**Hand-over: camera quadcopter, 20,000 a year**

The customer supplies own-brand hobby electronics to a large retail chain. The chain reopens the price every year, so they want 80 euros ex works at most, battery included, hand controller excluded, and room to go lower.

The users are holiday-makers and first-time pilots who want aerial pictures without the online test that a heavier aircraft calls for.

What they need:
- Under 250 g ready to fly, the limit of EU class C0.
- 20 minutes in the air on a charge, at 0 to 40 °C, in dry weather.
- Packed without tools into a case pocket of 165 x 165 x 65 mm.
- The pilot aims the camera anywhere from the horizon to straight down. The picture stays steady and level while the aircraft leans up to 25 degrees any way.
- It holds its place hands-off, outdoors and low over the ground.
- A light at each corner, seen from below.
- It survives a 10 g landing on one corner. The battery stays in at 30 g, yet comes out by hand.
- The owner changes worn blades with one small tool.

What it must work with:
- Their balance charger: three cells in series, 11.4 V nominal, 4.35 V a cell when full, 0.7 A.
- Their hand controller, which sends commands and receives the picture over one 5 GHz link.
- microSD cards, and a micro-USB cable whose plug body is 10.6 x 8.5 mm. Both openings stay shut against grit in flight.

Our shop moulds plastics and rubber, presses and bends sheet, turns and mills small parts, and populates circuit boards. Die casters, spring makers, platers, extruders and printers are within a day's drive. Motors, cells and radio modules come from the usual catalogues.

## Design

**What 250 g allows**

The class limit rules everything. My mass budget ends at 247 g, so any idea that adds more than 3 g is out. Hover needs 0.247 x 9.81 / 4 = 0.61 N from each rotor. A 10 g landing on one corner puts 24 N on one motor seat. A battery of about 82 g pulls 24 N on its holders at 30 g.

**Large rotors in a small case**

Rotors that never fold, even parked diagonally, could be some 94 mm across at most in a 165 mm pocket. Folding blades allow discs of 119.4 mm. Induced power falls with diameter: 3.7 W a rotor at 94 mm, 2.9 W at 119.4 mm. With the same blade efficiency the small rotors would raise the mean draw from 33 W to about 41 W and cut the flight to some 17 minutes. The blades fold.

Folding arms are the usual next step. Here they gain nothing: the rigid frame is 148 x 145 mm and already fits. Four hinges would have to weigh under 0.75 g each, and they cost money at every price talk. The arms are therefore moulded with the hull.

The shafts stand 124.6 mm apart across and 121.4 mm fore and aft, which leaves 2.0 mm between discs at the closest. They lean 2.6 degrees outward, which lifts the inner tips by up to 2.7 mm where they pass over the canopy.

**Rotor drive**

Each rotor hovers at about 9,700 rpm and 6 mN·m, or 6.1 W at the shaft. At 14,000 rpm it lifts 1.27 N for 12.4 mN·m, so four lift 2.1 times the weight. An 1,800 rpm/V motor gives 5.3 mN·m an ampere; I rate it at 8 mN·m steady and 15 at its 3 A peak. It drives directly, on two 2 x 5 x 2.5 mm ball bearings.

At 14,000 rpm the 0.8 g of a blade outside its boss, centred 31 mm out, pulls 0.0008 x 0.031 x 1,466² = 53 N on its pivot. That calls for glass-filled nylon and a steel shoulder screw. The screw bottoms on the motor bell, so tightening it never clamps the blade.

**Energy and the battery's place**

Four shafts take 24.4 W. With motors and drivers at about 80 % and 2 to 3 W for electronics, the mean draw is 33 W. Three 1.0 Ah pouch cells hold 11.4 Wh: 20.7 minutes to empty.

The pack forms the rear belly itself. A closed bay would need a second skin round it, about 7,000 mm³ or 8 g, and break the limit. Four hooks on the pack's lid ride on the bay's roof. The cells lie nearer the front pair, which takes 7.8 N a hook, 1 mm out from the stem: about 5 MPa, counting only the 4.5 mm of full thickness. Two sprung latches drop 1.1 mm into notches in the rails, and pressing their pads draws the tips back about 1.6 mm. A five-blade plug carries plus, minus, data and the two taps that the balance charger needs.

**Aiming and steadying the camera**

A fixed camera with electronic correction cannot look straight down. A three-axis gimbal needs another 3.3 g motor: 250.3 g. I take two axes, roll and tilt, and leave heading to the aircraft. The gimbal hangs in an open bay under the nose, opposite the battery's weight.

Both motors are 14 mm direct-drive types with angle sensors. A stator 10.8 mm across and 1.3 mm thick gives 1 mN·m at 4 kPa of air-gap shear. Even if all 24 g of gimbal hung on the roll motor, that would hold it 4 mm off balance. Roll runs 30 degrees each way, and tilt from 30 up to 115 down, because looking straight down with the nose up 25 takes 90 + 25.

A plain crossbar on the yoke would stop the camera's snout at 104 degrees. A notch in its lower edge lets the snout by up to 117, and the roll motor's screws in it stand 40 degrees off the vertical, clear of the snout. The notch costs the crossbar about a quarter of its twisting stiffness over 8 mm. The camera's leads leave along the tilt axis, so the longer travel only twists them.

Rotor shake comes at 9,700 / 60 = 162 Hz. Four soft silicone dampers of 0.55 N/mm under about 27 g ring at 45 Hz, and so pass roughly a twelfth of it.

**Shells and their tools**

At 20,000 a year the plastic parts are injection moulded. The shells are PC-ABS with 1 mm walls. Glass-filled nylon would be stiffer, but at the same walls adds some 10 g. The lower shell carries the pods, the battery rails and the motor and flight boards; the upper one closes the arms into boxes 10 mm deep. Two beams over the rails tie the rear arms together.

The hull's sides lean 9 degrees and the arms' sides 2, so both leave the mould freely. Only the side vents need slides in the lower shell's tool. Most inside corners have a 0.5 mm radius. The battery case is flame-retardant PC-ABS, welded shut by ultrasound. The latches are acetal, because they slide and pivot.

**Boards, heat and wiring**

The motor board sits above the battery bay, next to the plug, and makes 5 V for the flight board, the gimbal and the modules. The flight board lies behind it, so that its card and USB sockets reach the tail. The cable's 8.5 mm plug body cannot enter the 6.1 mm high opening, so the USB socket stands on a tongue of the board, about 1 mm inside the skin. One soft silicone cover shuts both ports.

A satellite receiver and compass sit under the canopy, and a downward flow camera in the belly. The battery's plus and minus leads run side by side, so that their fields largely cancel at the compass. The 1.8 W video module sits on a 1 mm aluminium plate with two bent fins in the nose's open air. The same plate carries the gimbal's dampers.

Three motor wires and two light leads run down each arm, soldered at both ends. That saves connectors and costs repair time.

**Building and repairing it**

The camera closes round its module and motor, drops into its yoke, and hangs from the mount. Motors go into the pods from above and are screwed from below; the light domes then snap over the screws. Gimbal, boards and port cover follow, then the canopy with sixteen screws from below. The motors are run before the blades go on, so a wrong direction shows safely.

An owner changes a blade with a 1.5 mm hexagon key. Changing a motor means prising off a dome, opening the shell and soldering.

**Check against the brief**

- Under 250 g: not shown yet. The budget gives 247 g, but a margin of 3 g is only 1.2 %, so first parts must be weighed, and the shells lightened if the sum comes out over.
- 20 minutes: missed. The sum gives 20.7 minutes to empty, with almost no landing reserve. The flight board must land the aircraft by itself before the pack cuts out, on an empty or a hot cell, and drops it on someone; that function isn't in the model yet, and has to be proved before release. Any reserve over 0.7 minutes breaks the target, and at 0 °C the cells give less. What they give in the cold has to be measured, and cells with more charge at the same weight must be found, enough for a cold flight and its landing; the model doesn't have them.
- Case pocket: met. With each pair of blades turned inward over the hull it takes about 148 x 147 x 58 mm.
- Aim from horizon to straight down: met.
- Steady at 25 degrees of lean: the travel is enough, with 30 degrees of roll for 25, and 115 of tilt for 90 + 25. Steadiness is to be tested, and the notched yoke's stiffness with it.
- Holding its place: to be tested.
- Corner lights: fitted under all four pods; brightness to be tested.
- 10 g corner landing: to be tested. I estimate 35 MPa in the shell against 55 at yield.
- Battery held at 30 g: the hooks' lips are lightly stressed; the lid's 1 mm plate round them, roof, lid weld and latches to be tested. Removal by hand: the latch springs push back with only 5 to 7 N each, but the pull that frees the five-blade plug is still to be measured.
- Blade change with one tool: met with the key. A screw refitted dry can work loose and throw its blade, so the blade screws carry a nylon locking patch, like the motors' screws, and every spare blade comes with a new one.
- 0 to 40 °C: to be tested. I estimate a 32 K rise at the video module with the rotors still, so in a long wait at 40 °C it has to turn its power down, which the chosen module must be shown to do.
- Charger: the pack's socket offers plus, minus and both taps; the charger's plug is still to be agreed. Controller link: to be tested.
- Card and closed ports: one cover shuts both, with 0.1 mm of play round it; whether it keeps grit out and stays snapped in flight is to be tested. So is pushing the card with a fingernail, as its end lies about 2 mm inside the skin. Cable: to be tested, because the open cover must be bent back past 90 degrees to clear the plug body.
- 80 euros: not costed; a priced parts list is needed before any tool is ordered. Rigid arms, soldered leads and few slides serve it.

Other weak spots: the centre of mass lies about 3 mm aft, so the rear rotors carry some 53 % of the weight. The roots of some small screw bosses are still sharp, and need the 0.5 mm radius of the other corners.

design.py (build123d, millimetres) builds the pieces and their assembly, and ends with product, the parts list, where each made piece names the folder of its shop programs. Its other words: bodies: what moves as one, the first standing still; joins: how the copies of a body hold; joints: a tree, each at 0 in the pose drawn; stops: copies that meet at the end of a range; followers: pushed along until they touch; springs: their two ends; cables: drawn only; order: each copy with the way it comes from, and how far; show: about six seconds of the product at work; limbs: a latch, tab or flap that bends as part of its piece; yearly: how many are made in a year; spec: the ratings, loads, sizes and flows of such a product; drives: what moves each axis; tools: tool points with their payload; balances: it walks, flies, swims or balances. Part 1 of 3:

FILE: design.py
"""The nose points to -y, +x is its left side."""

from functools import cache
from math import acos, atan2, cos, degrees, hypot, radians, sin, sqrt, tan

from build123d import *


# Hull
WALL = 1.0
COVE = WALL / 2  # the radius of the mouldings' inside corners
SEAM, BELLY, CROWN = 40.7, 5.6, 51.3
HULL_X, HULL_Y, HULL_CORNER, HULL_END = 23.8, 67.6, 14, 60
HULL_LEAN, BAND_LEAN, BILGE = 9, 3, 5.5
CROWN_DROP, CROWN_EDGE, LIP = 7.6, 1.5, 1.2
CHIN, MOUTH_EDGE = 34.7, 0.45
MOUTH = [(-32, 3, 0), (-33.5, 21.5, 7.5), (-50, CHIN, 0), (-80, CHIN, 0), (-80, 3, 0)]
CHIN_OPENING = [(-14.2, -63, 3), (14.2, -63, 3), (14.2, -52.3, 2.5), (26, -52.3, 0), (26, -40, 0), (-26, -40, 0), (-26, -52.3, 0), (-14.2, -52.3, 2.5)]
VENT_Y, VENT_LOW, VENT_SINK = 14.3, 36.0, 1.3
SLOT_Y, SLOT_LENGTH, SLOT_HEIGHT, SLOT_Z = 6.8, 10, 1.6, 38.1
FOOT_X, FOOT_WIDTH, FOOT_LENGTH, FOOT_Y = 13, 4.2, 13.2, (-21, 44.5)
PAD = (2.7, 11.6, 1.0)
PORT_X, PORT_LOW, PORT_HIGH, PORT_WALL = 14.2, 36.9, 43.0, 63.4
PORT_CORNER, PORT_PROUD = 1.0, 0.15
USB_X, USB_MOUTH, USB_TONGUE, USB_LEGS = -6.5, 66.1, (9.2, 65.4), 3.5  # micro-B socket, far enough out for a plug body of 10.6 x 8.5, on a tongue of the board
CARD_X, CARD_END, CARD_EDGE = 6.3, 65.3, 13.9  # microSD card in its push-push socket, and the board's edge beside it
TETHER, CATCH, PEG_TOP = (-12.4, 1.4, 0.8), (10.6, 3, 0.6), 42.5  # the port cover's pegs: place, width and barb

# Arms: the rear left one, in plan at the seam
ARM_ROOT, DROOP = 24, 4.5
ARM_UP, ARM_DOWN, ARM_BEVEL, ARM_DRAFT, ARM_EDGE = 4.1, 5.9, 2.0, 2, 0.7
ARM = [(25.2, 8.5, 62), (29.4, 24, 25), (61, 52.7, 0), (55, 63.4, 0), (24.7, 44.2, 2.8), (22, 55, 0), (16, 55, 0)]
WAIST_X, WAIST_R = ARM[0][0], ARM[0][2]
WINDOWS = [[(28, 28.7, 0.6), (31.9, 32.1, 0.6), (31.9, 42.6, 0.6), (28, 40.1, 0.6)], [(35.1, 35.1, 0.6), (51.8, 50.1, 0.6), (49.4, 53.5, 0.6), (35.1, 44.7, 0.6)]]
UNDER_WINDOWS = [[(26.2, 29.2, 0.6), (31.6, 34, 0.6), (31.6, 41.8, 0.6), (26.2, 38.4, 0.6)], [(35.3, 36.3, 0.6), (50.6, 50.1, 0.6), (48.9, 52.4, 0.6), (35.3, 44, 0.6)]]
ROOT_BLEND = [(9, 0.25), (16, 0.9), (24, 1.4), (33, 1.5), (41, 1.4), (45.4, 0.3)]  # along the canopy: y, and how far the blend reaches each way
WINDOW_DEPTH, WINDOW_DRAFT, WINDOW_EDGE = 2.2, 7, 0.3
ARM_SCREWS = [(34.8, 32.7), (51.1, 47.5), (47.1, 54.9)]
ARM_JOINT = 1.6  # the screw bosses meet this far under the seam
NOSE_SCREW, TAIL_SCREW = (18.5, -56.6), (18, 58.4)

# Thread-forming screws of 1.4 mm and their bosses
SCREW_D, SCREW_L, SCREW_HEAD = 1.4, 5, 2.7
PILOT_D, CLEAR_D, BOSS_D, SINK_D, SINK_FLOOR = 1.1, 1.7, 3.0, 3.0, 1.2

# Pods; heights are along the motor's axis, from the seam
POD_X, POD_Y, POD_R, CANT = 62.3, 60.7, 11.5, 2.6
POD_BOTTOM, POD_FLOOR, POD_PLATE, POD_BORE = -9.6, -1.7, 1.2, 9.85
ARM_WAY = 217.5
RIM_SECTOR, RIM_STEP, NOTCH_WIDTH, NOTCH_DEPTH = 40, 0.18, 4.6, 0.7
DOME_FLANGE, DOME_RIM, DOME_R, DOME_RISE = 10.6, 1.6, 7.3, 4.0
LEG_R, LEG_WIDTH, BARB, BARB_RAMP = 7.4, 3, 0.5, 0.35
LIGHT_R, LIGHT_Z, LIGHT_T, LIGHT_LEAD_R = 8.65, -8.9, 0.8, 7.9

# Rotor motors; heights are from the pod's floor
BELL_R, BELL_TOP, BELL_CAP, SHAFT_D, SHAFT_TOP = 9, 14.7, 2.1, 2, 17.7
MOTOR_CIRCLE, STATOR_R, STATOR_Z, STATOR_H, COIL_END, TUBE_R = 4.5, 7, 4.2, 6, 1.0, 3.2
MOTOR_BEARINGS, MOTOR_BEARING = (0.7, 9.3), (2, 5, 2.5)

# Blades. Rows: radius, leading edge, trailing edge, their heights under the boss's top, thickness
PIVOT, BOSS_R, BOSS_H, BLADE_PLAY = 5.5, 3.15, 5.2, 0.1
SHOULDER_D, SHOULDER_L, BLADE_HEAD_D, BLADE_HEAD_H, BLADE_THREAD = 3.2, 3.9, 4, 1.4, 3.3
THREAD_D, THREAD_PITCH = 2, 0.4  # the bell's holes are relieved one pitch deep for the screws' unthreaded necks
BLADE = [(7, 2.3, -2.3, 0.9, 2.4, 1.6), (10, 4.1, -3.1, 0.4, 2.8, 1.5), (15, 6.2, -5.1, -0.3, 3.7, 1.35), (20, 6.9, -6.6, -0.4, 4.1, 1.25),
         (30, 6.6, -7.1, 0.2, 3.9, 1.15), (40, 5.8, -6.6, 0.7, 3.4, 1.1), (50, 4.4, -5.0, 1.2, 3.0, 1.0), (55.5, 3.3, -3.7, 1.5, 2.7, 0.95),
         (58.7, 2.4, -2.5, 1.7, 2.5, 0.9), (59.7, 1.5, -1.5, 1.8, 2.3, 0.85)]
BLADE_EDGE = 0.7

ROTORS = {"front left": (1, -1, -1, 38, (1, 15)), "front right": (-1, -1, 1, -42, (-15, -18)),
          "rear left": (1, 1, 1, -50, (-6, -7)), "rear right": (-1, 1, -1, 58, (-21, -9))}

# Gimbal; sizes are from the crossing of its axes
GIMBAL = Pos(0, -53.5, 18)
BARREL_R, BARREL_X, LENS_X, SNOUT_R, SNOUT_Y, SNOUT_BLEND = 8.9, 11.3, 2.7, 7.1, -13.8, 2.5
GLASS_D, GLASS_T, BEZEL_D = 12.4, 0.5, 10
CHEEK_R, CHEEK_IN, CHEEK_OUT, BAR_FRONT, BAR_BACK = 8.25, 11.6, 15.7, 9.5, 14.5
CHEEK_FLOOR, COVER_T, COVER_SCREW = 12.85, 1.1, (10.9, 6.3)
CAMERA_SCREW = (-2.4, 4.9)
LENS_Y, SENSOR_DEPTH, SENSOR_PEGS, PEG_D = SNOUT_Y + GLASS_T + 0.1, 9.8, [(0, 5.9), (1.2, -5.9)], 1.0  # one peg is offset, so the module fits one way only
TILT_LUG = (5.65, 8.6)  # the corner that stops the camera 34 degrees up
SERVO_R, SERVO_L, SERVO_CIRCLE, ROLL_FACE = 7, 6.6, 4.2, 11.5
SERVO_GRIP, SERVO_SINK = 1.3, 3.9  # the wall under the heads of the roll motor's screws, and their counterbores (DIN 974)
YOKE_COVE, ROLL_SEAT = 0.6, (13, 0.3)  # the yoke's inside corners, and the pad that keeps the roll rotor off them
ROLL_TURN, TILT_END = -40, 117  # the roll rotor is turned, so that its lower screw clears the snout; the crossbar is notched for the snout as far as this
SNOUT_WINDOW = (-6.25, 7.8, 2.5)  # height, width and length of the opening where the notch would leave a feather edge
IDLER, PIN_SEAT, PIN_HEAD, PIN_BORE, PIN_CHAMFER = (5, 8, 2), 12.6, (6, 1.7), 3.8, 0.2  # the bore passes the camera's plug (2.6 x 1 across) endwise
PIN_D, PIN_LENGTH = IDLER[0] - 0.02, PIN_SEAT - BARREL_X + IDLER[2]  # it slips into the bearing, so that no press loads the balls
MOUNT_Y = GIMBAL.position.Y + ROLL_FACE + SERVO_L
MOUNT_Z, STOP_Z, STOP_Y, STOP_X, STOP_STUD = 34.8, 30.2, -41.5, 6, (32.6, 1.6)
DAMPERS = [(side * 15.5, y) for y in (-46, -27.5) for side in (1, -1)]
DAMPER_R, DAMPER_WALL, DAMPER_NECK, EYE_R = 3.3, 0.4, 3.6, 3.7
CONNECTOR, CONNECTOR_AT = (12, 3.2, 3.2), (14.1, -36)
SPREADER_Z, SPREADER_T, SPREADER_BEND, SPREADER_SCREW = 41, 1.0, 1.0, (23.7, -40)
SPREADER_Y, FIN_X, FIN_DROP = (-59.9, -21.9), (11.5, 15.5), (4, 24.5)  # front and rear: where its fins bend down, their half widths and straight lengths
SPREADER_WINDOW = (5.5, -30.6, 3)  # for the gimbal board's plug: half width, front edge, and depth down the rear fin

# Boards and modules
BOARD_Z, BOARD_T, BOARD_X, MODULE_T = 37.2, 1.0, 20, 0.8
MOTOR_BOARD_Y, MOTOR_BOARD_SCREWS = (-18.6, 27), [(17.6, 5.6), (-17.6, 5.6), (0, 24.4)]
FLIGHT_BOARD_Y, FLIGHT_BOARD_SCREWS = (28, PORT_WALL + WALL), [(10.5, 30.8), (-10.5, 30.8), (-4.7, 47.4)]
GIMBAL_BOARD_Z, GIMBAL_BOARD_X, GIMBAL_BOARD_Y, GIMBAL_BOARD_SCREWS = 36, 11.8, (-53, -24), [(9, -26.8), (-9, -26.8)]
VIDEO_Y, VIDEO_SIZE, VIDEO_PAD = -39.5, (24, 28), 0.5
VIDEO_SCREWS = [(s * 9.6, VIDEO_Y - s * 11.6) for s in (1, -1)]
CANOPY_Z, GNSS_Y, GNSS_SCREW, COMPASS_Y, COMPASS_SCREW = 44.4, -9, 12.2, 42, 5.5
FLOW_Y, FLOW_Z, FLOW_SCREW, FLOW_LENS = -21.5, 11.2, 8.4, 6.4
BARO = (-9, 37.2)

# Battery and its bay
PACK_FRONT, PACK_TOP, PACK_GAP, PACK_STEP = -14, 30, 0.2, 1.3
PACK_SEAM = [(-5.2, 11), (3.5, PACK_TOP)]
PACK_RAMP = [(53.2, PACK_TOP), (57.2, CHIN)]
ROOF, BULKHEAD = PACK_TOP + PACK_GAP, -15.9
RAIL_IN, RAIL_OUT, HOOK_LIP, HOOK_LENGTH, HOOK_Y = 15.6, 19.2, 14, 7, (13.5, 38.3)
HOOK_Z, HOOK_RAMP = (ROOF + WALL + 0.1, 32.7), (2.5, 0.8)  # underside and top of the hooks' lips; length and rise of their lead-in
RAIL_MOUTH, RAIL_RAMP = (50.2, 52.2, 55.8), (3.4, 0.5)  # where the rail widens, is wide and ends; length and fall of its lead-in
RIB_X, RIB_TOP = FLIGHT_BOARD_SCREWS[0][0], 35.4
TIE_Y, TIE_Z = (FLIGHT_BOARD_SCREWS[0][1], 52.9), (33.2, 36.6)  # two beams tie the rear arms together over the rails
LATCH_Y, LATCH_Z, LATCH_LENGTH, LATCH_HEIGHT, LATCH_PROUD, SURROUND = 39.8, 18, 16, 8.8, 2.5, 0.9
LATCH_PIVOT, LATCH_SWING, LATCH_PIN, PIN_Z, PIN_BOSS = (16.8, 25), 4.5, (1.5, 16), 11.4, 3.3  # each latch swings on an upright pin ahead of its pad
LATCH_LOW, LATCH_FLANGE = LATCH_Z - LATCH_HEIGHT / 2 + 0.5, 1.3
TIP_Y, TIP_LENGTH, TIP_RAMP, TIP_X, TIP_PLAY = 45.5, 4.4, 3.2, 20.3, 0.45
LID_RIB, STOP_FIN_Y, STOP_FIN_Z = 1.35, (44.5, 49), 20  # the lid's ribs and tabs, and the latches' back stops among them
SPRING_D, SPRING_WIRE, SPRING_Y, SPRING_X, SPRING_FREE = 3.2, 0.4, 41, (14.85, 21.25), 9.5  # 5 N as fitted
SEAT_Y, SEAT_WEBS = (35, 44.6), (SPRING_Y - 2.5, SPRING_Y, SPRING_Y + 2.5)  # each spring's seat stands between its latch's leaf and rear flange; webs under the pad tie it to the side wall
CELL, CELL_Y, CELL_Z, THERMISTOR_Y = (27, 57, 6.2), 22.2, 8, 47  # the lid leaves them 2.4 to swell
CELL_FRONT, CELL_BACK, CELL_TOP = CELL_Y - CELL[1] / 2, CELL_Y + CELL[1] / 2, CELL_Z + 3 * CELL[2]
CELL_FOAM, CELL_TAPE, INSULATOR_T, TAB_X, TAB_WIDTH = (12, 42, 3.4), (24, 52, CELL_Z - BELLY - WALL), 0.3, 9.6, 4.4
CELL_STOP_X, CELL_STOP_T, LEAD_X = (12.5, 6.3), 1.35, 14.35  # half widths of the walls ahead of the cells and behind them; the leads' lane
TAB_FOLD, TAP_Y = 1.2, 56.2  # how far behind the cells their links stand, and the second tap's lane
PLUG_X, PLUG_Z, BLADE_PITCH, PLUG_BLADES = 7.5, 21, 2.5, 5
SOCKET_LENGTH, SOCKET_TAIL = 6.4, (-10.4, 2.5)  # its solder tails point down: place and length
PACK_BOARD_Y, PACK_BOARD_X, PACK_BOARD_Z = 58, 13.5, (10, 33.5)
LAMP_Z, LAMP_PITCH, LAMP_D, LAMP_SINK, LAMPS = 27.6, 4.1, 1.9, 0.4, 5
PIPE_BAR = (62.2, 63.3)
BUTTON_Z, BUTTON_SIZE = 20.2, (12.2, 6.8)
BUTTON_GAP, SWITCH_TRAVEL, SWITCH_H = 0.3, 0.25, 1.5

BOTH = (1, -1)
LOW = (Align.CENTER, Align.CENTER, Align.MIN)
FAR = 120


def slope(angle):
    return tan(radians(angle))


def polar(r, angle):
    return r * cos(radians(angle)), r * sin(radians(angle))


def seam_at(x):
    return SEAM - max(abs(x) - ARM_ROOT, 0) * slope(DROOP)


def hull_inset(z):
    return (SEAM - z) * slope(HULL_LEAN)


def block(x0, x1, y0, y1, z0, z1):
    return Solid.make_box(abs(x1 - x0), abs(y1 - y0), abs(z1 - z0), Plane((min(x0, x1), min(y0, y1), min(z0, z1))))


def post(x, y, z0, z1, d, draft=0.0):
    """A round post of diameter d at z0; it grows toward z1 by the draft."""
    plane, high = Plane((x, y, z0), x_dir=(0.6, 0.8, 0), z_dir=(0, 0, z1 - z0)), abs(z1 - z0)
    return Solid.make_cone(d / 2, d / 2 + high * slope(draft), high, plane) if draft else Solid.make_cylinder(d / 2, high, plane)


def outline(corners, inset=0.0):
    """A closed outline through corners (x, y, radius), moved inward by inset."""
    if sum(a[0] * b[1] - a[1] * b[0] for a, b in zip(corners, corners[1:] + corners[:1])) < 0:
        corners = corners[::-1]
    points, turns = [Vector(x, y) for x, y, _ in corners], []
    for k, here in enumerate(points):
        come, go = (here - points[k - 1]).normalized(), (points[(k + 1) % len(points)] - here).normalized()
        turn = atan2(come.cross(go).Z, come.dot(go))
        inward = Vector(-(come + go).Y, (come + go).X).normalized()
        here, hand = here + inward * (inset / cos(turn / 2)), 1 if turn > 0 else -1
        r = max(corners[k][2] - hand * inset, 0.15) if corners[k][2] else 0
        reach = r * abs(tan(turn / 2))
        turns.append((here - come * reach, here + inward * (hand * r * (1 / cos(turn / 2) - 1)), here + go * reach, r))
    edges = []
    for k, (start, middle, end, r) in enumerate(turns):
        edges += [Edge.make_three_point_arc(start, middle, end)] if r else []
        edges += [Edge.make_line(end, turns[(k + 1) % len(turns)][0])]
    return Wire(edges)


def oblong(x, y, width, length, r=0.0):
    return [(x + i * width / 2, y + j * length / 2, r) for i, j in ((-1, -1), (1, -1), (1, 1), (-1, 1))]


def sharp(points):
    return [(x, y, 0) for x, y in points]


def stack(corners, levels, plane=Plane.XY):
    """A ruled loft of an outline through levels (height, inset) over a plane."""
    return Solid.make_loft([plane.offset(h) * outline(corners, inset) for h, inset in levels], ruled=True)


def drafted(corners, h0, h1, draft=1.0, plane=Plane.XY):
    """An outline at h0 that narrows toward h1 by the draft."""
    return stack(corners, [(h0, 0), (h1, abs(h1 - h0) * slope(draft))], plane)


def prism(corners, h0, h1, plane=Plane.XY, inset=0.0):
    return Solid.extrude(Face(plane.offset(h0) * outline(corners, inset)), plane.z_dir * (h1 - h0))


def turned(points):
    """A solid of revolution about z through points (radius, height)."""
    return Solid.revolve(Face(Plane.XZ * outline(sharp(points))), 360, Axis.Z)


def ring(r0, r1, z0, z1):
    return turned([(r0, z0), (r1, z0), (r1, z1), (r0, z1)])


def creases(part, where, way):
    """A part's sharp edges whose middles lie where the test holds: the hollow ones (-1), or the proud ones (1) of a room that is to be cut out."""
    sides, found = {}, []
    for face in part.faces():
        for edge in face.edges():
            sides.setdefault(edge, []).append(face)
    for edge, faces in sides.items():
        if len(faces) == 2 and where(middle := edge @ 0.5):
            first, second = (face.normal_at(middle) for face in faces)
            found += [edge] if way * first.cross(second).dot(edge % 0.5) > 0.3 else []
    return found


def left_right(*shapes):
    return [*shapes, *(s.mirror(Plane.YZ) for s in shapes)]


def fore_aft(*shapes):
    return [*shapes, *(s.mirror(Plane.XZ) for s in shapes)]


def four(*shapes):
    return left_right(*fore_aft(*shapes))


def along_y(x, z, y0, y1, d, draft=0.0):
    return Rot(-90, 0, 0) * post(x, -z, y0, y1, d, draft)


def along_x(y, z, x0, x1, d, draft=0.0):
    return Rot(0, 90, 0) * post(-z, y, x0, x1, d, draft)


REAR = Plane((0, 0, 0), x_dir=(-1, 0, 0), z_dir=(0, 1, 0))  # seen from the tail: across, up, and heights along +y
WING = Plane((ARM_ROOT, 0, SEAM), x_dir=(cos(radians(DROOP)), 0, -sin(radians(DROOP))), z_dir=(sin(radians(DROOP)), 0, cos(radians(DROOP))))
POD_AT = Pos(POD_X, POD_Y, seam_at(POD_X))
POD = POD_AT * Rot(0, CANT, 0) * Rot(0, 0, ARM_WAY)  # +x points along the arm, to the hull
CUP = POD_AT * Rot(0, CANT / 2, 0) * Rot(0, 0, ARM_WAY + 180)  # the pod's walls lean half as much, to leave the mould
RIM = POD_AT * Rot(0, DROOP, 0) * Rot(0, 0, ARM_WAY)
FLANK = Plane((HULL_X - hull_inset(LATCH_Z), LATCH_Y, LATCH_Z), x_dir=(0, 1, 0), z_dir=(cos(radians(HULL_LEAN)), 0, -sin(radians(HULL_LEAN))))


# ---------------------------------------------------------------- the skin

def hull_plan(z, inset):
    """The hull's outline: straight sides, round corners and bowed ends."""
    side, centre = HULL_X - HULL_CORNER, HULL_Y - HULL_END
    bow = acos(side / (HULL_END - HULL_CORNER))
    end, r = centre + (HULL_END - HULL_CORNER) * sin(bow), HULL_CORNER - inset
    at = lambda a, i, j: Vector(i * (side + r * cos(a)), j * (end + r * sin(a)), z)
    edges = []
    for s in BOTH:
        edges += [Edge.make_line(at(0, s, -s), at(0, s, s)), Edge.make_three_point_arc(at(0, s, s), at(bow / 2, s, s), at(bow, s, s)),
                  Edge.make_three_point_arc(at(bow, s, s), (0, s * (HULL_Y - inset), z), at(bow, -s, s)),
                  Edge.make_three_point_arc(at(bow, -s, s), at(bow / 2, -s, s), at(0, -s, s))]
    return Wire(edges)


@cache
def hull(inset=0.0):
    """The hull from the belly to just over the seam."""
    with BuildPart() as body:
        add(Solid.make_loft([hull_plan(z, hull_inset(z) + inset / cos(radians(HULL_LEAN))) for z in (BELLY + inset, SEAM + 2)], ruled=True))
        fillet(body.edges().group_by(Axis.Z)[0], BILGE - inset)
    return body.part


def crown_at(x, y, inset=0.0):
    """The canopy's height: gently arched both ways, and rolling off toward its edge."""
    s, t = x / (HULL_X - 0.2 - inset * 0.6), y / (HULL_Y - 0.3 - inset * 0.6)
    u, v = 0.45 * s ** 2 + 0.42 * s ** 6, 0.40 * t ** 2 + 0.57 * t ** 10
    return CROWN - inset - (CROWN_DROP - inset * 0.2) * (u + v - 0.4 * u * v)


@cache
def canopy(inset=0.0):
    """The crowned top of the hull, from just under the seam."""
    wide, long = HULL_X + 0.6 - inset, HULL_Y + 0.6 - inset
    net = [[Vector(wide * i / 10, long * j / 16, crown_at(wide * i / 10, long * j / 16, inset)) for i in range(-10, 11)] for j in range(-16, 17)]
    top = Face.make_surface_from_array_of_points(net, tol=0.004, min_deg=3, max_deg=5)
    with BuildPart() as body:
        add(Solid.make_loft([hull_plan(z, (z - SEAM) * slope(BAND_LEAN) + inset) for z in (SEAM - 2 - inset, CROWN + 1)], ruled=True))
        add(Solid.extrude(top, (0, 0, 25)), mode=Mode.SUBTRACT)
        fillet(body.faces().sort_by(Axis.Z)[-1].edges(), CROWN_EDGE - inset)
    return body.part


def on_wing(corners, levels):
    """A ruled loft that follows the arms' droop; levels are (height over the seam, inset)."""
    corners = [(x - ARM_ROOT, y, r) for x, y, r in corners]
    return Solid.make_loft([Pos(0, 0, h) * (WING * outline(corners, inset)) for h, inset in levels], ruled=True)


@cache
def wing(half, inset=0.0):
    """Both left arms and the waist between them: the upper half (1) or the lower (-1), running on past the seam."""
    plan, lean = [(x, -y, r) for x, y, r in ARM[::-1]] + ARM, slope(ARM_DRAFT)
    knee = ARM_UP - ARM_BEVEL - 0.45 * inset
    upper = [(-2 - inset, inset - (2 + inset) * lean), (knee, inset + knee * lean), (ARM_UP - inset, ARM_BEVEL + 0.45 * inset + 0.1)]
    lower = [(inset - ARM_DOWN, inset + (ARM_DOWN - inset) * lean), (1 + inset, inset - (1 + inset) * lean)]
    with BuildPart() as arms:
        add(on_wing(plan, upper if half > 0 else lower))
        if not inset:
            fillet(arms.faces().sort_by(Axis(WING.origin, WING.z_dir * half))[-1].edges(), ARM_EDGE)
    return arms.part


def root_blend():
    """The hollow blend from the canopy to the top of the rear left arm."""
    top, sections = lambda x: SEAM + ARM_UP - (x - ARM_ROOT) * slope(DROOP), []
    for y, reach in ROOT_BLEND:
        crease = min((ARM_ROOT - k / 100 for k in range(300)), key=lambda x: abs(crown_at(x, y) - top(x)))
        inner, middle, outer = (Vector(x, y, max(crown_at(x, y), top(x)) - 0.04) for x in (crease - reach, crease, crease + reach))
        under = middle - Vector(0.1, 0, 0.5)
        sections.append(Wire([Edge.make_bezier(inner, middle, outer), Edge.make_line(outer, under), Edge.make_line(under, inner)]))
    return Solid.make_loft(sections)


def windows(half, grow=0.0):
    """The sunk windows in the tops (1) or undersides (-1) of the four arms."""
    skin, plans = (ARM_UP, WINDOWS) if half > 0 else (ARM_DOWN, UNDER_WINDOWS)
    rim = [(skin + 0.5, -grow)] if grow or half < 0 else [(skin + WINDOW_EDGE, -1.5 * WINDOW_EDGE), (skin - WINDOW_EDGE, 0.1)]
    levels = [*rim, (skin - WINDOW_DEPTH - grow, (WINDOW_DEPTH + 0.5 + grow) * slope(WINDOW_DRAFT) - grow)]
    return four(*(on_wing(plan, [(half * h, inset) for h, inset in levels]) for plan in plans))


def beyond_seam(half):
    """All that lies above (1) or below (-1) the seam."""
    return prism(sharp([(x, seam_at(x)) for x in (-FAR, -ARM_ROOT, ARM_ROOT, FAR)] + [(FAR, SEAM + half * FAR), (-FAR, SEAM + half * FAR)]), -FAR, FAR, Plane.XZ)


def pod_bore(grow=0.0):
    """The motor's pocket, open at the top."""
    with BuildPart() as bore:
        add(CUP * post(0, 0, POD_FLOOR - 2, 7, 2 * (POD_BORE - 0.1 + grow), 2.1))
        add(POD * block(-15, 15, -15, 15, POD_FLOOR - grow, -9), mode=Mode.SUBTRACT)
        fillet(bore.faces().sort_by(Axis.Z)[0].edges(), COVE + grow)
    return bore.part


def pod_rim():
    """The ring that stands on the seam round each motor."""
    return RIM * Rot(0, 0, 180) * post(0, 0, 0, ARM_UP, 2 * (POD_R - RIM_STEP), -DROOP - 0.8)


def rim_sector(gap=0.0, draft=0.0):
    """The part of the pod's rim that belongs to the upper shell; its ends lean in by the draft."""
    fan = sharp([(4, -4 * slope(RIM_SECTOR)), polar(16, -RIM_SECTOR), polar(16, RIM_SECTOR), (4, 4 * slope(RIM_SECTOR))])
    return POD_AT * Rot(0, 0, ARM_WAY) * stack(fan, [(-1, -gap - slope(draft)), (6, 6 * slope(draft) - gap)])


def screw_sinks(grow=0.0):
    """The counterbores of the shell screws, from below."""
    return [post(x, y, z - SINK_FLOOR + grow, CHIN - 3.5, SINK_D + 2 * grow, 0.6) for x, y, z in SHELL_SCREWS]


# Shell screws: x, y and the level at which their bosses meet
SHELL_SCREWS = [(i * x, j * y, round(seam_at(x) - ARM_JOINT, 1)) for i in BOTH for j in BOTH for x, y in ARM_SCREWS]
SHELL_SCREWS += [(i * NOSE_SCREW[0], NOSE_SCREW[1], SPREADER_Z) for i in BOTH] + [(i * TAIL_SCREW[0], TAIL_SCREW[1], SEAM - ARM_JOINT) for i in BOTH]
CANOPY_SCREWS = [(i * x, y) for x, y in ((GNSS_SCREW, GNSS_Y), (COMPASS_SCREW, COMPASS_Y)) for i in BOTH]


def pilot(x, y, z, way, depth):
    """A core hole for a thread-forming screw, from the boss's face at z."""
    return post(x, y, z - 0.2 * way, z + depth * way, PILOT_D + 0.04, -0.55)


def port_outline(inset=0.0):
    return prism(oblong(0, (PORT_LOW + PORT_HIGH) / 2, 2 * PORT_X, PORT_HIGH - PORT_LOW, PORT_CORNER), PORT_WALL + WALL + inset, HULL_Y + 2, REAR, inset)


def port_wall():
    """The canopy's wall behind the port cover. It comes down to the card's socket, and has notches for the USB socket and the cover's pegs."""
    plan = oblong(0, PORT_WALL + WALL / 2, 2 * PORT_X + 6, WALL)
    wall = stack(plan, [(SEAM - 1, 0.04), (CROWN, -0.07)]) & ((canopy(WALL / 2) & block(-30, 30, 50, FAR, SEAM, FAR)) + block(USB_X + 5.2, CARD_EDGE, 50, FAR, BOARD_Z + BOARD_T + 2, SEAM + 1))
    notch = lambda x, width, top: drafted(oblong(x, PORT_WALL, width + 0.2, 4), SEAM - 1, top, 1)
    return wall - [notch(USB_X, 8, SEAM + 0.3), *(notch(x, width, PEG_TOP + 0.1) for x, width, _ in (TETHER, CATCH))]


def shell_lips():
    """They locate the upper shell inside the lower, at the nose and at the tail's corners."""
    band = lambda *levels: Solid.make_loft([hull_plan(SEAM + h, inset) for h, inset in levels], ruled=True)
    lip = band((-LIP, WALL + 0.3), (0, WALL + 0.1)) + (canopy(WALL / 2) - beyond_seam(-1)) - band((-3, WALL + 1.1), (12, WALL + 1.4))
    return [lip & part for part in (block(-30, 30, -FAR, -61, 0, FAR), *left_right(block(PORT_X + 3.3, 30, 60.6, FAR, 0, FAR)))]


@cache
def make_upper_shell():
    with BuildPart() as room:
        add([canopy(WALL), *left_right(wing(1, WALL))])
        add(windows(1, WALL - 0.05), mode=Mode.SUBTRACT)
        add(four(POD_AT * post(0, 0, -4, 7, 2 * POD_BORE + 2.7, -1)), mode=Mode.SUBTRACT)
    with BuildPart() as shell:
        add([canopy(), *left_right(wing(1))])
        add(four(root_blend()))
        add(four(POD_AT * post(0, 0, -4, 7, 2 * POD_R - 1.7)), mode=Mode.SUBTRACT)
        add(four(pod_rim() & rim_sector(-0.05, 1)))
        add([beyond_seam(-1), room.part, *four(pod_bore())], mode=Mode.SUBTRACT)
        add([*shell_lips(), port_wall()])
        add(port_outline(), mode=Mode.SUBTRACT)
        # bosses for the shell screws, the receiver and the compass
        feet = [(x, y, z + SPREADER_T, SINK_FLOOR + SPREADER_T) if y == NOSE_SCREW[1] else (x, y, z, SINK_FLOOR) for x, y, z in SHELL_SCREWS]
        feet += [(x, y, CANOPY_Z, MODULE_T) for x, y in CANOPY_SCREWS]
        skins = dict(zip(BOTH, left_right(wing(1, WALL / 2))))
        add([post(x, y, z, CROWN, BOSS_D, 0.6) & (canopy(WALL / 2) if abs(x) < ARM_ROOT else skins[1 if x > 0 else -1]) for x, y, z, _ in feet])
        add([*windows(1), *(pilot(x, y, z, 1, SCREW_L + 0.55 - clamped) for x, y, z, clamped in feet)], mode=Mode.SUBTRACT)
    return shell.part


def mouth():
    return prism(MOUTH, -ARM_ROOT, ARM_ROOT, Plane.YZ)


def bay(lift=0.0):
    """What the battery takes out of the hull; lifted, the top of the bay's roof."""
    (y0, z0), (y1, _) = PACK_SEAM
    top = [(y - PACK_GAP - 0.45 * lift, z + PACK_GAP + lift) for y, z in PACK_RAMP] + [(FAR, CHIN + PACK_GAP + lift), (FAR, 0)]
    front = [(y1 + 0.1, 0), (y1 + 0.1, ROOF + lift)] if lift else [(y0 - PACK_GAP - 0.6, 0), (y0 - PACK_GAP, z0), (y1 - PACK_GAP, ROOF)]
    return prism(sharp(front + top), -ARM_ROOT, ARM_ROOT, Plane.YZ)


def vent_recess(grow=0.0):
    """The sunk panel in the left waist."""
    low = VENT_LOW if not grow else CHIN - 1
    cheek = post(WAIST_X + WAIST_R, 0, SEAM + 2, low - 1, 2 * (WAIST_R + VENT_SINK + grow - 0.07), ARM_DRAFT)
    return cheek & drafted(oblong(26, 0, 12, 2 * (VENT_Y + grow)), low, SEAM + 1, 1 if grow else 0)


def vent_slots():
    return [prism(oblong(j * SLOT_Y, SLOT_Z, SLOT_LENGTH, SLOT_HEIGHT, 0.4), 22, 27, Plane.YZ) for j in BOTH]


def port_notch():
    """The lower half of the port's opening, widened toward the seam for draft."""
    lean = (SEAM + 0.5 - PORT_LOW) * slope(2)
    half = [(PORT_X, PORT_LOW, PORT_CORNER), (PORT_X + lean, SEAM + 0.5, 0)]
    return prism(half + [(-x, z, r) for x, z, r in half[::-1]], PORT_WALL + WALL - 0.05, HULL_Y + 3, REAR)


def ties():
    """The two beams across the rails; the front one runs on to the rear arms' first windows."""
    return [drafted(oblong(0, y, 2 * reach, WALL + 0.1), ROOF + 0.4, TIE_Z[1], 0.55) for y, reach in zip(TIE_Y, (UNDER_WINDOWS[0][0][0] - 0.3, ARM_ROOT))]


def tie_ways():
    """The hooks' way under the two beams, through their rounded roots; the cavity's steel reaches it through the rail."""
    edge = HOOK_LIP - 0.3
    return [stack(oblong((edge + out) / 2, y, out - edge, WALL + 0.2 + roots), [(TIE_Z[0], 0), (ROOF - 0.5, -0.18)])
            for y, out, roots in zip(TIE_Y, (RAIL_OUT - 0.2, TIP_X + 0.1), (2 * COVE, 0))]


def rail_cuts():
    """The left rail with the latch's notch and its wide mouth, and the ramp that lifts a sagging hook."""
    notch, (narrow, wide, end), (run, fall) = (TIP_Y - TIP_LENGTH / 2 - 0.3, TIP_Y + TIP_LENGTH / 2 + TIP_PLAY), RAIL_MOUTH, RAIL_RAMP
    edge, out, front, top = HOOK_LIP - 0.3, TIP_X + 0.3, HOOK_Y[0] - HOOK_LENGTH / 2 - 1.4, ROOF + WALL
    plan = [(RAIL_IN, front, 1.2), (RAIL_OUT, front, 1.2), *sharp([(RAIL_OUT, notch[0]), (out, notch[0]), (out, notch[1]), (RAIL_OUT, notch[1]), (RAIL_OUT, narrow), (out, wide)]),
            (out, end, 1.2), (edge, end, 1.2), *sharp([(edge, wide), (RAIL_IN, narrow)])]
    ramp = sharp([(wide - run - 0.68, top + 0.1), (wide + 0.1, top - fall), (wide + 0.1, top + COVE)])
    return [prism(plan, ROOF - 1, CHIN + 1) - ties(), prism(ramp, edge, RAIL_IN + 0.5, Plane.YZ)]


def foot(y):
    """The left foot at y; its pad lies over the gate."""
    return drafted(oblong(FOOT_X, y, FOOT_WIDTH + 0.3, FOOT_LENGTH + 0.3, 1.2), BELLY + 0.95, PAD[2], 2.5)


def foot_hollow(y):
    """The slot that cores the foot from inside."""
    return drafted(oblong(FOOT_X - 0.3, y - 0.4, 1.7, FOOT_LENGTH - 3, 0.6), BELLY + 1.6, PAD[2] + 1.6, 2)


def light_recess(grow=0.0):
    """The pod's underside, which takes the dome."""
    with BuildPart() as recess:
        add(CUP * post(0, 0, POD_FLOOR, POD_BOTTOM - 2, 2 * (POD_BORE - 0.15 + grow), 2.1))
        add(POD * block(-15, 15, -15, 15, POD_FLOOR - POD_PLATE + grow, 5), mode=Mode.SUBTRACT)
        if not grow:  # four posts between the motor's screws keep the light board down
            add([POD * Rot(0, 0, a) * post(LIGHT_R - 1.3, 0, LIGHT_Z + LIGHT_T + 0.05, POD_FLOOR, 1.3, CANT + 0.8) for a in (30, 150, 210, 330)], mode=Mode.SUBTRACT)
        fillet(recess.faces().sort_by(Axis.Z)[-1].edges(), COVE + grow)
    return recess.part


def motor_holes():
    return [polar(MOTOR_CIRCLE, 60 + 120 * k) for k in range(3)]


def root_cove():
    """Rounds the corner between the hull's left side and the arms' underside."""
    drop = (ARM_DOWN + (HULL_X - ARM_ROOT) * slope(DROOP)) / (1 + slope(HULL_LEAN) * slope(DROOP))
    x, z, leg = HULL_X - drop * slope(HULL_LEAN), SEAM - drop, 0.7
    corner = [(x - leg * slope(HULL_LEAN), z - leg, 0), (x, z, COVE), (x + leg, z - leg * slope(DROOP), 0), (x + leg, z + 0.3, 0), (x - 0.4, z + 0.3, 0), (x - 0.4, z - leg, 0)]
    return prism(corner, -ARM[4][1] - 0.8, ARM[4][1] + 0.8, Plane.XZ)


def hull_room():
    """The inside of the lower hull, round the chin, the bulkhead and the ribbed roof of the battery's bay."""
    beam, end = MOTOR_BOARD_SCREWS[0][1], PACK_RAMP[1][0]
    ribs = [oblong(0, beam, 60, WALL), *(oblong(s * RIB_X, (beam + end) / 2, WALL, end - beam) for s in BOTH)]
    with BuildPart() as room:
        add(hull(WALL))
        add(prism(oblong(0, -60, 46, 20), CHIN - 5, CHIN + WALL) - prism(CHIN_OPENING, CHIN - 6, CHIN + 2), mode=Mode.SUBTRACT)
        fillet(creases(room.part, lambda p: p.Y < 0 and CHIN + WALL / 2 < p.Z < SEAM, 1), COVE)
        add(drafted(oblong(0, BULKHEAD + 0.55, 60, 1.5), BELLY, ROOF + WALL, 0.55), mode=Mode.SUBTRACT)
        fillet(creases(room.part, lambda p: abs(p.Y - BULKHEAD) < 2 and p.Z < ROOF, 1), COVE)
        add([bay(WALL), *ties(), *(drafted(rib, ROOF + 0.4, RIB_TOP, 0.55) for rib in ribs)], mode=Mode.SUBTRACT)
        add([post(x, y, BOARD_Z, ROOF + 0.5, BOSS_D + 0.2, 0.6) for x, y in MOTOR_BOARD_SCREWS + FLIGHT_BOARD_SCREWS], mode=Mode.SUBTRACT)
        fillet(creases(room.part, lambda p: p.Y > PACK_SEAM[1][0] + 0.2 and p.Z < RIB_TOP - 0.1 or p.Y > end and p.Z < SEAM, 1), COVE)
    return room.part


def arm_room():
    """The inside of both left arms' lower halves, round the pods, the vent and the windows' floors."""
    with BuildPart() as room:
        add(wing(-1, WALL))
        add([*fore_aft(CUP * post(0, 0, 3, POD_BOTTOM, 2 * POD_BORE + 2.1, 2.1)), vent_recess(WALL), *windows(-1, WALL - 0.05)], mode=Mode.SUBTRACT)
        fillet(creases(room.part, lambda p: p.X > ARM_ROOT - 2 and p.Z < seam_at(p.X) - 0.5, 1), COVE)
        add([block(0, HULL_X - 2.1, -FAR, FAR, 0, FAR), *ties()], mode=Mode.SUBTRACT)
    return room.part


@cache
def make_lower_shell():
    floor, under = POD_FLOOR - POD_PLATE, POD_BOTTOM - 3
    with BuildPart() as cup:
        add(CUP * post(0, 0, 2, under, 2 * POD_R + 0.18, -2.5))
        add(POD * block(-15, 15, -15, 15, POD_BOTTOM, under - 2), mode=Mode.SUBTRACT)
    with BuildPart() as room:
        add([hull_room(), *left_right(arm_room())])
        add([post(x, y, z, CHIN - 4, SINK_D + 1.9, 0.6) for x, y, z in SHELL_SCREWS], mode=Mode.SUBTRACT)
    with BuildPart() as shell:
        add(hull())
        add(mouth(), mode=Mode.SUBTRACT)
        fillet(shell.edges(Select.NEW), MOUTH_EDGE)
        add([*left_right(wing(-1), foot(FOOT_Y[0])), *four(cup.part)])
        add(left_right(root_cove()))
        add([bay(), beyond_seam(1)], mode=Mode.SUBTRACT)
        add(room.part, mode=Mode.SUBTRACT)
        # pods: rim with its notches, motor seat, and ways for the shaft's clip, the leads and the dome's legs
        notches = [RIM * Rot(0, 0, a) * drafted(oblong(POD_R, 0, 6, NOTCH_WIDTH + 0.3), ARM_UP + 0.5, ARM_UP - NOTCH_DEPTH, 8) for a in (90, 180, 270)]
        add(four(pod_rim() - rim_sector(0.1, -1) - notches))
        ways = [post(x, y, floor - 0.1, POD_FLOOR + 0.1, 2.3) for x, y in motor_holes()] + [post(x, 0, floor - 0.1, POD_FLOOR + 0.1, d) for x, d in ((0, 3.6), (LIGHT_LEAD_R, 2.6))]
        ways += [drafted(oblong(POD_BORE + 1, 0, 4.6, 5), 3, POD_FLOOR, 5)]
        upright = Location((POD * Pos(0, 0, floor + POD_PLATE / 2)).position, (0, 0, ARM_WAY))
        slots = [upright * block(-LEG_WIDTH / 2 - 0.2, LEG_WIDTH / 2 + 0.2, s * (LEG_R - BARB - 0.1), s * (LEG_R + WALL + 0.08), -1.2, 1.2) for s in BOTH]
        add(four(pod_bore(), light_recess(), *slots, *(POD * w for w in ways)), mode=Mode.SUBTRACT)
        # the wall behind the port cover, and the rails with the ways under their beams
        add(drafted(oblong(0, PORT_WALL + WALL / 2, 2 * PORT_X + 6, WALL + 0.15), CHIN + 0.6, SEAM, 0.7) & hull(WALL / 2))
        add(left_right(*tie_ways()), mode=Mode.SUBTRACT)
        add(left_right(*rail_cuts()), mode=Mode.SUBTRACT)
        # bosses for the spreader and the flow camera
        bosses = [(s * SPREADER_SCREW[0], SPREADER_SCREW[1], CHIN + 0.6, SPREADER_Z) for s in BOTH] + [(s * FLOW_SCREW, FLOW_Y, BELLY + 0.5, FLOW_Z) for s in BOTH]
        add([post(x, y, z1, z0, BOSS_D + 0.2, 0.6) for x, y, z0, z1 in bosses])
        add([post(s * NOSE_SCREW[0], NOSE_SCREW[1], SPREADER_Z, SEAM - 1, SINK_D + 1.86) for s in BOTH])
        add(post(0, FLOW_Y, BELLY + 1.7, BELLY + 0.5, 12.2, 45))
        tops = [(x, y, z) for x, y, _, z in bosses] + [(x, y, BOARD_Z) for x, y in MOTOR_BOARD_SCREWS + FLIGHT_BOARD_SCREWS]
        add([pilot(x, y, z, -1, SCREW_L - 0.25) for x, y, z in tops], mode=Mode.SUBTRACT)
        add([*windows(-1), *screw_sinks(), *(post(x, y, z - 2, z + 0.1, CLEAR_D) for x, y, z in SHELL_SCREWS)], mode=Mode.SUBTRACT)
        # vents, and openings for the plug, the ports and the flow camera
        add(left_right(vent_recess(), *vent_slots(), foot_hollow(FOOT_Y[0])), mode=Mode.SUBTRACT)
        notch = lambda x0, x1, y, z: drafted(oblong((x0 + x1) / 2, y, x1 - x0 + (SEAM + 1 - z) * 2 * slope(1), 3), SEAM + 1, z, 1)
        add([notch(-PLUG_X - 0.1, PLUG_X + 0.1, BULKHEAD + 0.55, PLUG_Z - 0.2), port_notch(), notch(USB_X - USB_TONGUE[0] / 2 - 0.15, CARD_EDGE + 0.15, PORT_WALL + 0.2, BOARD_Z)], mode=Mode.SUBTRACT)
        add([notch(USB_X + s * USB_LEGS - 0.8, USB_X + s * USB_LEGS + 0.8, PORT_WALL + 0.2, CHIN + PACK_GAP + WALL) for s in BOTH], mode=Mode.SUBTRACT)
        add([post(0, FLOW_Y, BELLY + 0.7, BELLY - 0.1, 10.4, 45), post(0, FLOW_Y, BELLY, BELLY + 3, FLOW_LENS + 0.3)], mode=Mode.SUBTRACT)
    return shell.part


@cache
def make_light_dome():
    """Its origin is on the pod's bottom face."""
    ball = (DOME_R ** 2 + DOME_RISE ** 2) / (2 * DOME_RISE)
    centre, latch = ball - DOME_RISE - DOME_RIM, POD_FLOOR - POD_BOTTOM + 0.05
    seat, inner = LIGHT_Z - POD_BOTTOM, sqrt((ball - 1.1) ** 2 - (centre + 0.5) ** 2)
    with BuildPart() as dome:
        with BuildSketch(Plane.XZ):
            with BuildLine():
                RadiusArc((0, -DOME_RIM - DOME_RISE), (DOME_R, -DOME_RIM), -ball)
                Line((DOME_R, -DOME_RIM), (DOME_FLANGE - 0.9, -DOME_RIM))
                RadiusArc((DOME_FLANGE - 0.9, -DOME_RIM), (DOME_FLANGE - 0.05, -0.8), -0.85)
                Polyline((DOME_FLANGE - 0.05, -0.8), (DOME_FLANGE, 0), (POD_BORE - 0.1, 0), (POD_BORE - 0.15, 1.0), (POD_BORE - 0.4, 1.3), (LIGHT_R + 0.1, 1.3),
                         (LIGHT_R + 0.08, seat), (LIGHT_R - 0.5, seat), (LIGHT_R - 0.6, -0.5), (inner, -0.5))
                RadiusArc((inner, -0.5), (0, -DOME_RIM - DOME_RISE + 1.1), ball - 1.1)
                Line((0, -DOME_RIM - DOME_RISE + 1.1), (0, -DOME_RIM - DOME_RISE))
            make_face()
        revolve(axis=Axis.Z)
        # two snap legs reach through the pod's floor; their barbs let go when the dome is prised off for the motor's screws
        out = LEG_R + WALL
        leg = prism(sharp([(LEG_R - 0.15, -0.8), (LIGHT_R + 0.4, -0.8), (LIGHT_R + 0.4, 1.3), (out + 0.05, 1.3), (out, latch), (out + BARB, latch + BARB_RAMP),
                           (out + BARB, latch + BARB_RAMP + 0.3), (out - 0.3, latch + 1.9), (LEG_R, latch + 1.9)]), -2, 2, Plane.YZ)
        add(fore_aft(leg & drafted(oblong(0, 8, LEG_WIDTH + 0.2, 6), -1, 11, 0.7)))
    return dome.part


def cover_pockets():
    """Room in the port cover for the USB socket on its tongue, and for the card's end."""
    top, (width, edge) = BOARD_Z + BOARD_T, USB_TONGUE
    return [block(x - half, x + half, PORT_WALL, y, PORT_LOW - 1, z)
            for x, half, y, z in ((USB_X, 4.1, USB_MOUTH + 0.1, top + 3.1), (USB_X + 0.5, width / 2 + 0.65, edge + 0.1, top + 0.1), (CARD_X, 5.8, CARD_END + 0.15, top + 2))]


def cover_peg(x, width, barb):
    """It passes the canopy's wall, and its barbs lie behind it."""
    half = [(width / 2, PORT_WALL + WALL + 0.6), (width / 2, PORT_WALL - 0.05), (width / 2 + barb, PORT_WALL - 0.05), (width / 2 + barb, PORT_WALL - 0.5), (width / 2 - 0.2, PORT_WALL - 1.7)]
    return prism(sharp([(x + u, y) for u, y in half] + [(x - u, y) for u, y in half[::-1]]), SEAM + 0.05, PEG_TOP)


@cache
def make_port_cover():
    """70 Shore A. It closes the card slot and the USB port, snaps shut at its free end, and peels open about its tether."""
    low = PORT_LOW + 0.1
    with BuildPart() as cover:
        add(Solid.extrude(Face(hull_plan(PORT_LOW, -PORT_PROUD)), (0, 0, PORT_HIGH - PORT_LOW)))
        add(port_outline(0.1), mode=Mode.INTERSECT)
        add([prism(oblong(0, HULL_Y, 12.4, 2.8, 1.1), low, low + 1.7), cover_peg(*TETHER), cover_peg(*CATCH)])
        add(cover_pockets(), mode=Mode.SUBTRACT)
    return cover.part

@cache
def make_foot_pad():
    with BuildPart() as pad:
        with BuildSketch():
            RectangleRounded(PAD[0], PAD[1], 0.6)
        extrude(amount=PAD[2])
    return pad.part


# ---------------------------------------------------------------- rotors

def blade_line(row, f):
    """The cambered middle line of a blade's section, at a share f of the chord."""
    r, lead, trail, lead_drop, trail_drop, _ = row
    return Vector(r - PIVOT, lead + (trail - lead) * f, BOSS_H - lead_drop - (trail_drop - lead_drop) * f + 0.13 * (lead - trail) * f * (1 - f))


def blade_section(row):
    """A cambered aerofoil with round edges."""
    shares = [k / 6 for k in range(7)]
    edge = max(BLADE_EDGE, row[5] - 0.5)
    half = [Vector(0, 0, (edge + (row[5] - edge) * abs(sin(radians(180 * f ** 0.7))) ** 0.8) / 2) for f in shares]
    over, under = ([blade_line(row, f) + h * s for f, h in zip(shares, half)] for s in BOTH)
    nose = Vector(0, edge * 0.4, 0)
    return Wire([Edge.make_spline(over), Edge.make_three_point_arc(over[-1], blade_line(row, 1) - nose, under[-1]),
                 Edge.make_spline(under[::-1]), Edge.make_three_point_arc(under[0], blade_line(row, 0) + nose, over[0])])


@cache
def make_blade_ccw():
    """Its origin is on the pivot, at the boss's underside."""
    with BuildPart() as blade:
        add(Solid.make_loft([blade_section(row) for row in BLADE]))
        add(Rot(0, 0, 180) * turned([(0, 0), (BOSS_R - 0.05, 0), (BOSS_R, BOSS_H / 2), (BOSS_R, BOSS_H - 0.8), (BOSS_R - 0.02, BOSS_H - 0.2), (BOSS_R - 0.2, BOSS_H), (0, BOSS_H)]))
        seat = SHOULDER_L - BLADE_PLAY - 0.05
        add([post(0, 0, seat, -1, SHOULDER_D + 0.15, 0.5), post(0, 0, seat, BOSS_H + 1, BLADE_HEAD_D + 0.3, 1)], mode=Mode.SUBTRACT)
    return blade.part


@cache
def make_blade_cw():
    with BuildPart() as blade:
        add(make_blade_ccw())
        mirror(about=Plane.XZ, mode=Mode.REPLACE)
    return blade.part


BLADE_SCREW = [(0, -BLADE_THREAD), (THREAD_D / 2 - 0.2, -BLADE_THREAD), (THREAD_D / 2, 0.2 - BLADE_THREAD), (THREAD_D / 2, 0), (SHOULDER_D / 2, 0), (SHOULDER_D / 2, SHOULDER_L), (BLADE_HEAD_D / 2, SHOULDER_L),
               (BLADE_HEAD_D / 2, SHOULDER_L + BLADE_HEAD_H - 0.2), (BLADE_HEAD_D / 2 - 0.2, SHOULDER_L + BLADE_HEAD_H), (0, SHOULDER_L + BLADE_HEAD_H)]
SOCKET_AF, SOCKET_DEPTH = 1.5, 1.2  # for a 1.5 mm hexagon key


@cache
def make_blade_screw():
    """M2 shoulder screw with a nylon locking patch, set at 0.3 N m; its origin is on the shoulder, which bottoms on the bell."""
    with BuildPart() as screw:
        add(turned(BLADE_SCREW))
        with BuildSketch(Plane.XY.offset(SHOULDER_L + BLADE_HEAD_H)):
            RegularPolygon(SOCKET_AF / 2, 6, major_radius=False)
        extrude(amount=-SOCKET_DEPTH, mode=Mode.SUBTRACT)
    return screw.part


def stator_star(hub, tip, slots, z, high):
    """A laminated stator: hub, teeth and pole shoes."""
    with BuildPart() as core:
        with BuildSketch(Plane.XY.offset(z)):
            Circle(tip)
            Circle(tip - 0.6, mode=Mode.SUBTRACT)
            with PolarLocations(tip, slots, 180 / slots):
                Rectangle(2, 1.1, mode=Mode.SUBTRACT)
            with PolarLocations((hub + tip) / 2, slots):
                Rectangle(tip - hub - 0.6, 1.2)
            Circle(hub + 0.7)
            Circle(hub, mode=Mode.SUBTRACT)
        extrude(amount=high)
    return core.part


def stator_coils(hub, tip, slots, z, high, end):
    """A coil round each tooth, and the ring of wire that links them."""
    start, stop = hub + 0.75, tip - 0.85
    sections = [Plane.YZ.offset(r) * outline(oblong(0, z + high / 2, w := 2 * r * slope(180 / slots) - 0.35, high + 2 * end, min(w / 2 - 0.1, end))) for r in (start, stop)]
    coil = Solid.make_loft(sections, ruled=True) - block(0, tip, -0.61, 0.61, z - 0.01, z + high + 0.01)
    with BuildPart() as coils:
        with PolarLocations(0, slots):
            add(coil)
        add(ring(start + 0.2, start + 0.8, z - end + 0.1, z - 0.2))
    return coils.part


def magnet_ring(r0, r1, poles, z, high):
    """Magnets on their bed of adhesive."""
    with BuildPart() as magnets:
        add(ring(r0, r1, z, z + high))
        with Locations((0, 0, z)), PolarLocations(r0 - 0.15, poles):
            Box(2 * (r1 - r0), 0.7, high, align=LOW, mode=Mode.SUBTRACT)
    return magnets.part


@cache
def make_motor_base():
    _, outer, width = MOTOR_BEARING
    top = MOTOR_BEARINGS[1] + width
    with BuildPart() as base:
        add(turned([(outer / 2, 0), (6.5, 0), (6.5, 2.4), (5.9, 3), (TUBE_R + 0.5, 3), (TUBE_R + 0.5, STATOR_Z), (TUBE_R, STATOR_Z), (TUBE_R, top), (outer / 2, top),
                    (outer / 2, MOTOR_BEARINGS[1]), (2.1, MOTOR_BEARINGS[1]), (2.1, MOTOR_BEARINGS[0] + width), (outer / 2, MOTOR_BEARINGS[0] + width)]))
        add([post(x, y, 0, 3.4, 2) for x, y in motor_holes()], mode=Mode.SUBTRACT)
    return base.part


@cache
def make_motor_stator():
    return stator_star(TUBE_R, STATOR_R, 9, STATOR_Z, STATOR_H)


@cache
def make_motor_winding():
    return stator_coils(TUBE_R, STATOR_R, 9, STATOR_Z, STATOR_H, COIL_END)


@cache
def make_motor_magnets():
    return magnet_ring(STATOR_R + 0.25, BELL_R - 0.6, 12, STATOR_Z - 0.3, STATOR_H + 0.6)


@cache
def make_motor_bell():
    """Flux ring and open cap; the blades stand on its bridge."""
    under, inner = BELL_TOP - BELL_CAP, MOTOR_BEARINGS[1] + MOTOR_BEARING[2]
    with BuildPart() as bell:
        add(turned([(BELL_R - 0.6, 3.2), (BELL_R, 3.2), (BELL_R, under - 0.15), (BELL_R - 0.12, under - 0.05), (BELL_R, under + 0.05), (BELL_R, under + 0.5), (BELL_R - 0.2, under + 0.7),
                    (8.2, under + 0.7), (8.2, BELL_TOP - 0.3), (7.9, BELL_TOP), (SHAFT_D / 2, BELL_TOP), (SHAFT_D / 2, inner), (1.4, inner), (2.2, under), (BELL_R - 0.6, under)]))
        with BuildSketch(Plane.XY.offset(under - 0.1)) as vents:
            Circle(6.9)
            Rectangle(14, 3.4, mode=Mode.SUBTRACT)
            Circle(2.5, mode=Mode.SUBTRACT)
            with Locations((PIVOT + 0.4, 0), (-PIVOT - 0.4, 0)):
                Circle(2.7, mode=Mode.SUBTRACT)
            fillet([v for v in vents.vertices() if hypot(v.X, v.Y) > 6.8], 1.2)
        extrude(amount=3, mode=Mode.SUBTRACT)
        add([post(s * PIVOT, 0, BELL_TOP - BLADE_THREAD, under + 0.2, 2 * THREAD_D) for s in BOTH])  # bosses that lengthen the blade screws' threads
        add([post(s * PIVOT, 0, z, BELL_TOP, d) for s in BOTH for z, d in ((BELL_TOP - BLADE_THREAD - 0.1, THREAD_D), (BELL_TOP - THREAD_PITCH, THREAD_D + 0.1))], mode=Mode.SUBTRACT)
    return bell.part


@cache
def make_motor_shaft():
    """With its retaining ring under the lower bearing."""
    r = SHAFT_D / 2
    with BuildPart() as shaft:
        add(turned([(0, 0.15), (r, 0.15), (r, 0.4), (1.5, 0.4), (1.5, MOTOR_BEARINGS[0]), (r, MOTOR_BEARINGS[0]), (r, SHAFT_TOP - 0.2), (r - 0.2, SHAFT_TOP), (0, SHAFT_TOP)]))
    return shaft.part


def bearing_ring(size, outer):
    """A ring of a ball bearing, with its raceway; the outer one carries the balls."""
    bore, outside, width = size
    mid, ball = (bore + outside) / 4, (outside - bore) * 0.14
    with BuildPart() as race:
        add(ring(mid + 0.03, outside / 2, 0, width) if outer else ring(bore / 2, mid - 0.03, 0, width))
        with Locations((0, 0, width / 2)):
            Torus(mid, ball, mode=Mode.SUBTRACT)
            if outer:
                with PolarLocations(mid + 0.04, 7, 20):
                    Sphere(ball - 0.01, rotation=(90, 0, 0))
    return race.part


@cache
def make_motor_bearing_outer():
    return bearing_ring(MOTOR_BEARING, True)


@cache
def make_motor_bearing_inner():
    return bearing_ring(MOTOR_BEARING, False)


# ---------------------------------------------------------------- gimbal

ACROSS = Rot(0, 90, 0)  # turns z to x
SERVO_BEARING, SERVO_BEARINGS, SERVO_CORE = (1.5, 4, 1.2), (0.5, 3.4), (2.4, 5.4, 9, 2.75, 1.3)
SERVO_HOLES = [(0, s * SERVO_CIRCLE) for s in BOTH]
ROLL_HOLES = [polar(s * SERVO_CIRCLE, 90 + ROLL_TURN) for s in BOTH]  # the roll rotor's, in the yoke's crossbar
SERVO_BASE, SERVO_END, SPIGOT_D = 1.9, 1.8, 3


@cache
def make_gimbal_motor_base():
    _, outer, width = SERVO_BEARING
    low, high = SERVO_BEARINGS
    with BuildPart() as base:
        add(turned([(outer / 2, 0), (SERVO_R - 0.4, 0), (SERVO_R - 0.4, SERVO_BASE), (SERVO_CORE[0], SERVO_BASE), (SERVO_CORE[0], high + width), (outer / 2, high + width),
                    (outer / 2, high), (1.7, high), (1.7, low + width), (outer / 2, low + width)]))
        add([post(x, y, 0, SERVO_BASE, 1.6) for x, y in SERVO_HOLES], mode=Mode.SUBTRACT)
    return base.part


@cache
def make_gimbal_motor_stator():
    return stator_star(*SERVO_CORE)


@cache
def make_gimbal_motor_winding():
    return stator_coils(*SERVO_CORE, 0.6)


@cache
def make_gimbal_motor_magnets():
    return magnet_ring(SERVO_CORE[1] + 0.2, SERVO_R - 0.6, 12, SERVO_BASE + 0.5, 2)


@cache
def make_gimbal_motor_rotor():
    r, under = SERVO_BEARING[0] / 2, SERVO_L - SERVO_END
    with BuildPart() as rotor:
        add(turned([(0, 0.2), (r, 0.2), (r, under), (SERVO_R - 0.6, under), (SERVO_R - 0.6, SERVO_BASE + 0.2), (SERVO_R, SERVO_BASE + 0.2), (SERVO_R, SERVO_L),
                    (SPIGOT_D / 2, SERVO_L), (SPIGOT_D / 2, SERVO_L + 0.6), (SPIGOT_D / 2 - 0.3, SERVO_L + 0.9), (0, SERVO_L + 0.9)]))
        add([block(SERVO_R - 1, SERVO_R + 1, -0.65, 0.65, under + 0.2, SERVO_L), *(post(x, y, under, SERVO_L, 1.6) for x, y in SERVO_HOLES)], mode=Mode.SUBTRACT)
    return rotor.part


@cache
def make_gimbal_bearing_outer():
    return bearing_ring(SERVO_BEARING, True)


@cache
def make_gimbal_bearing_inner():
    return bearing_ring(SERVO_BEARING, False)


@cache
def make_idler_outer():
    return bearing_ring(IDLER, True)


@cache
def make_idler_inner():
    return bearing_ring(IDLER, False)


def barrel_room():
    """From the right: the tilt rotor's seat, the camera's room, a shoulder and the idler bearing's seat."""
    seat, room, bearing = SERVO_R + 0.03, BARREL_R - WALL, BARREL_X - IDLER[2]
    return ACROSS * turned([(0, -13), (seat, -13), (seat, -5.5), (room, -5.4), (room, 8.0), (IDLER[1] / 2 - 0.55, 8.35), (IDLER[1] / 2 - 0.55, bearing), (IDLER[1] / 2, bearing), (IDLER[1] / 2, 13), (0, 13)])


def barrel_ends():
    """The barrel's ends, coned a little for draft."""
    return ACROSS * turned([(0, -BARREL_X), (3, -BARREL_X), (18, 0.8 - BARREL_X), (18, BARREL_X - 0.8), (3, BARREL_X), (0, BARREL_X)])


def camera_screws():
    return [(CAMERA_SCREW[0], s * CAMERA_SCREW[1]) for s in BOTH]


def snout_room(grow=0.0):
    return along_y(LENS_X, 0, LENS_Y + WALL - grow, 1, 2 * (SNOUT_R - WALL - 0.1 + grow), 0.8)
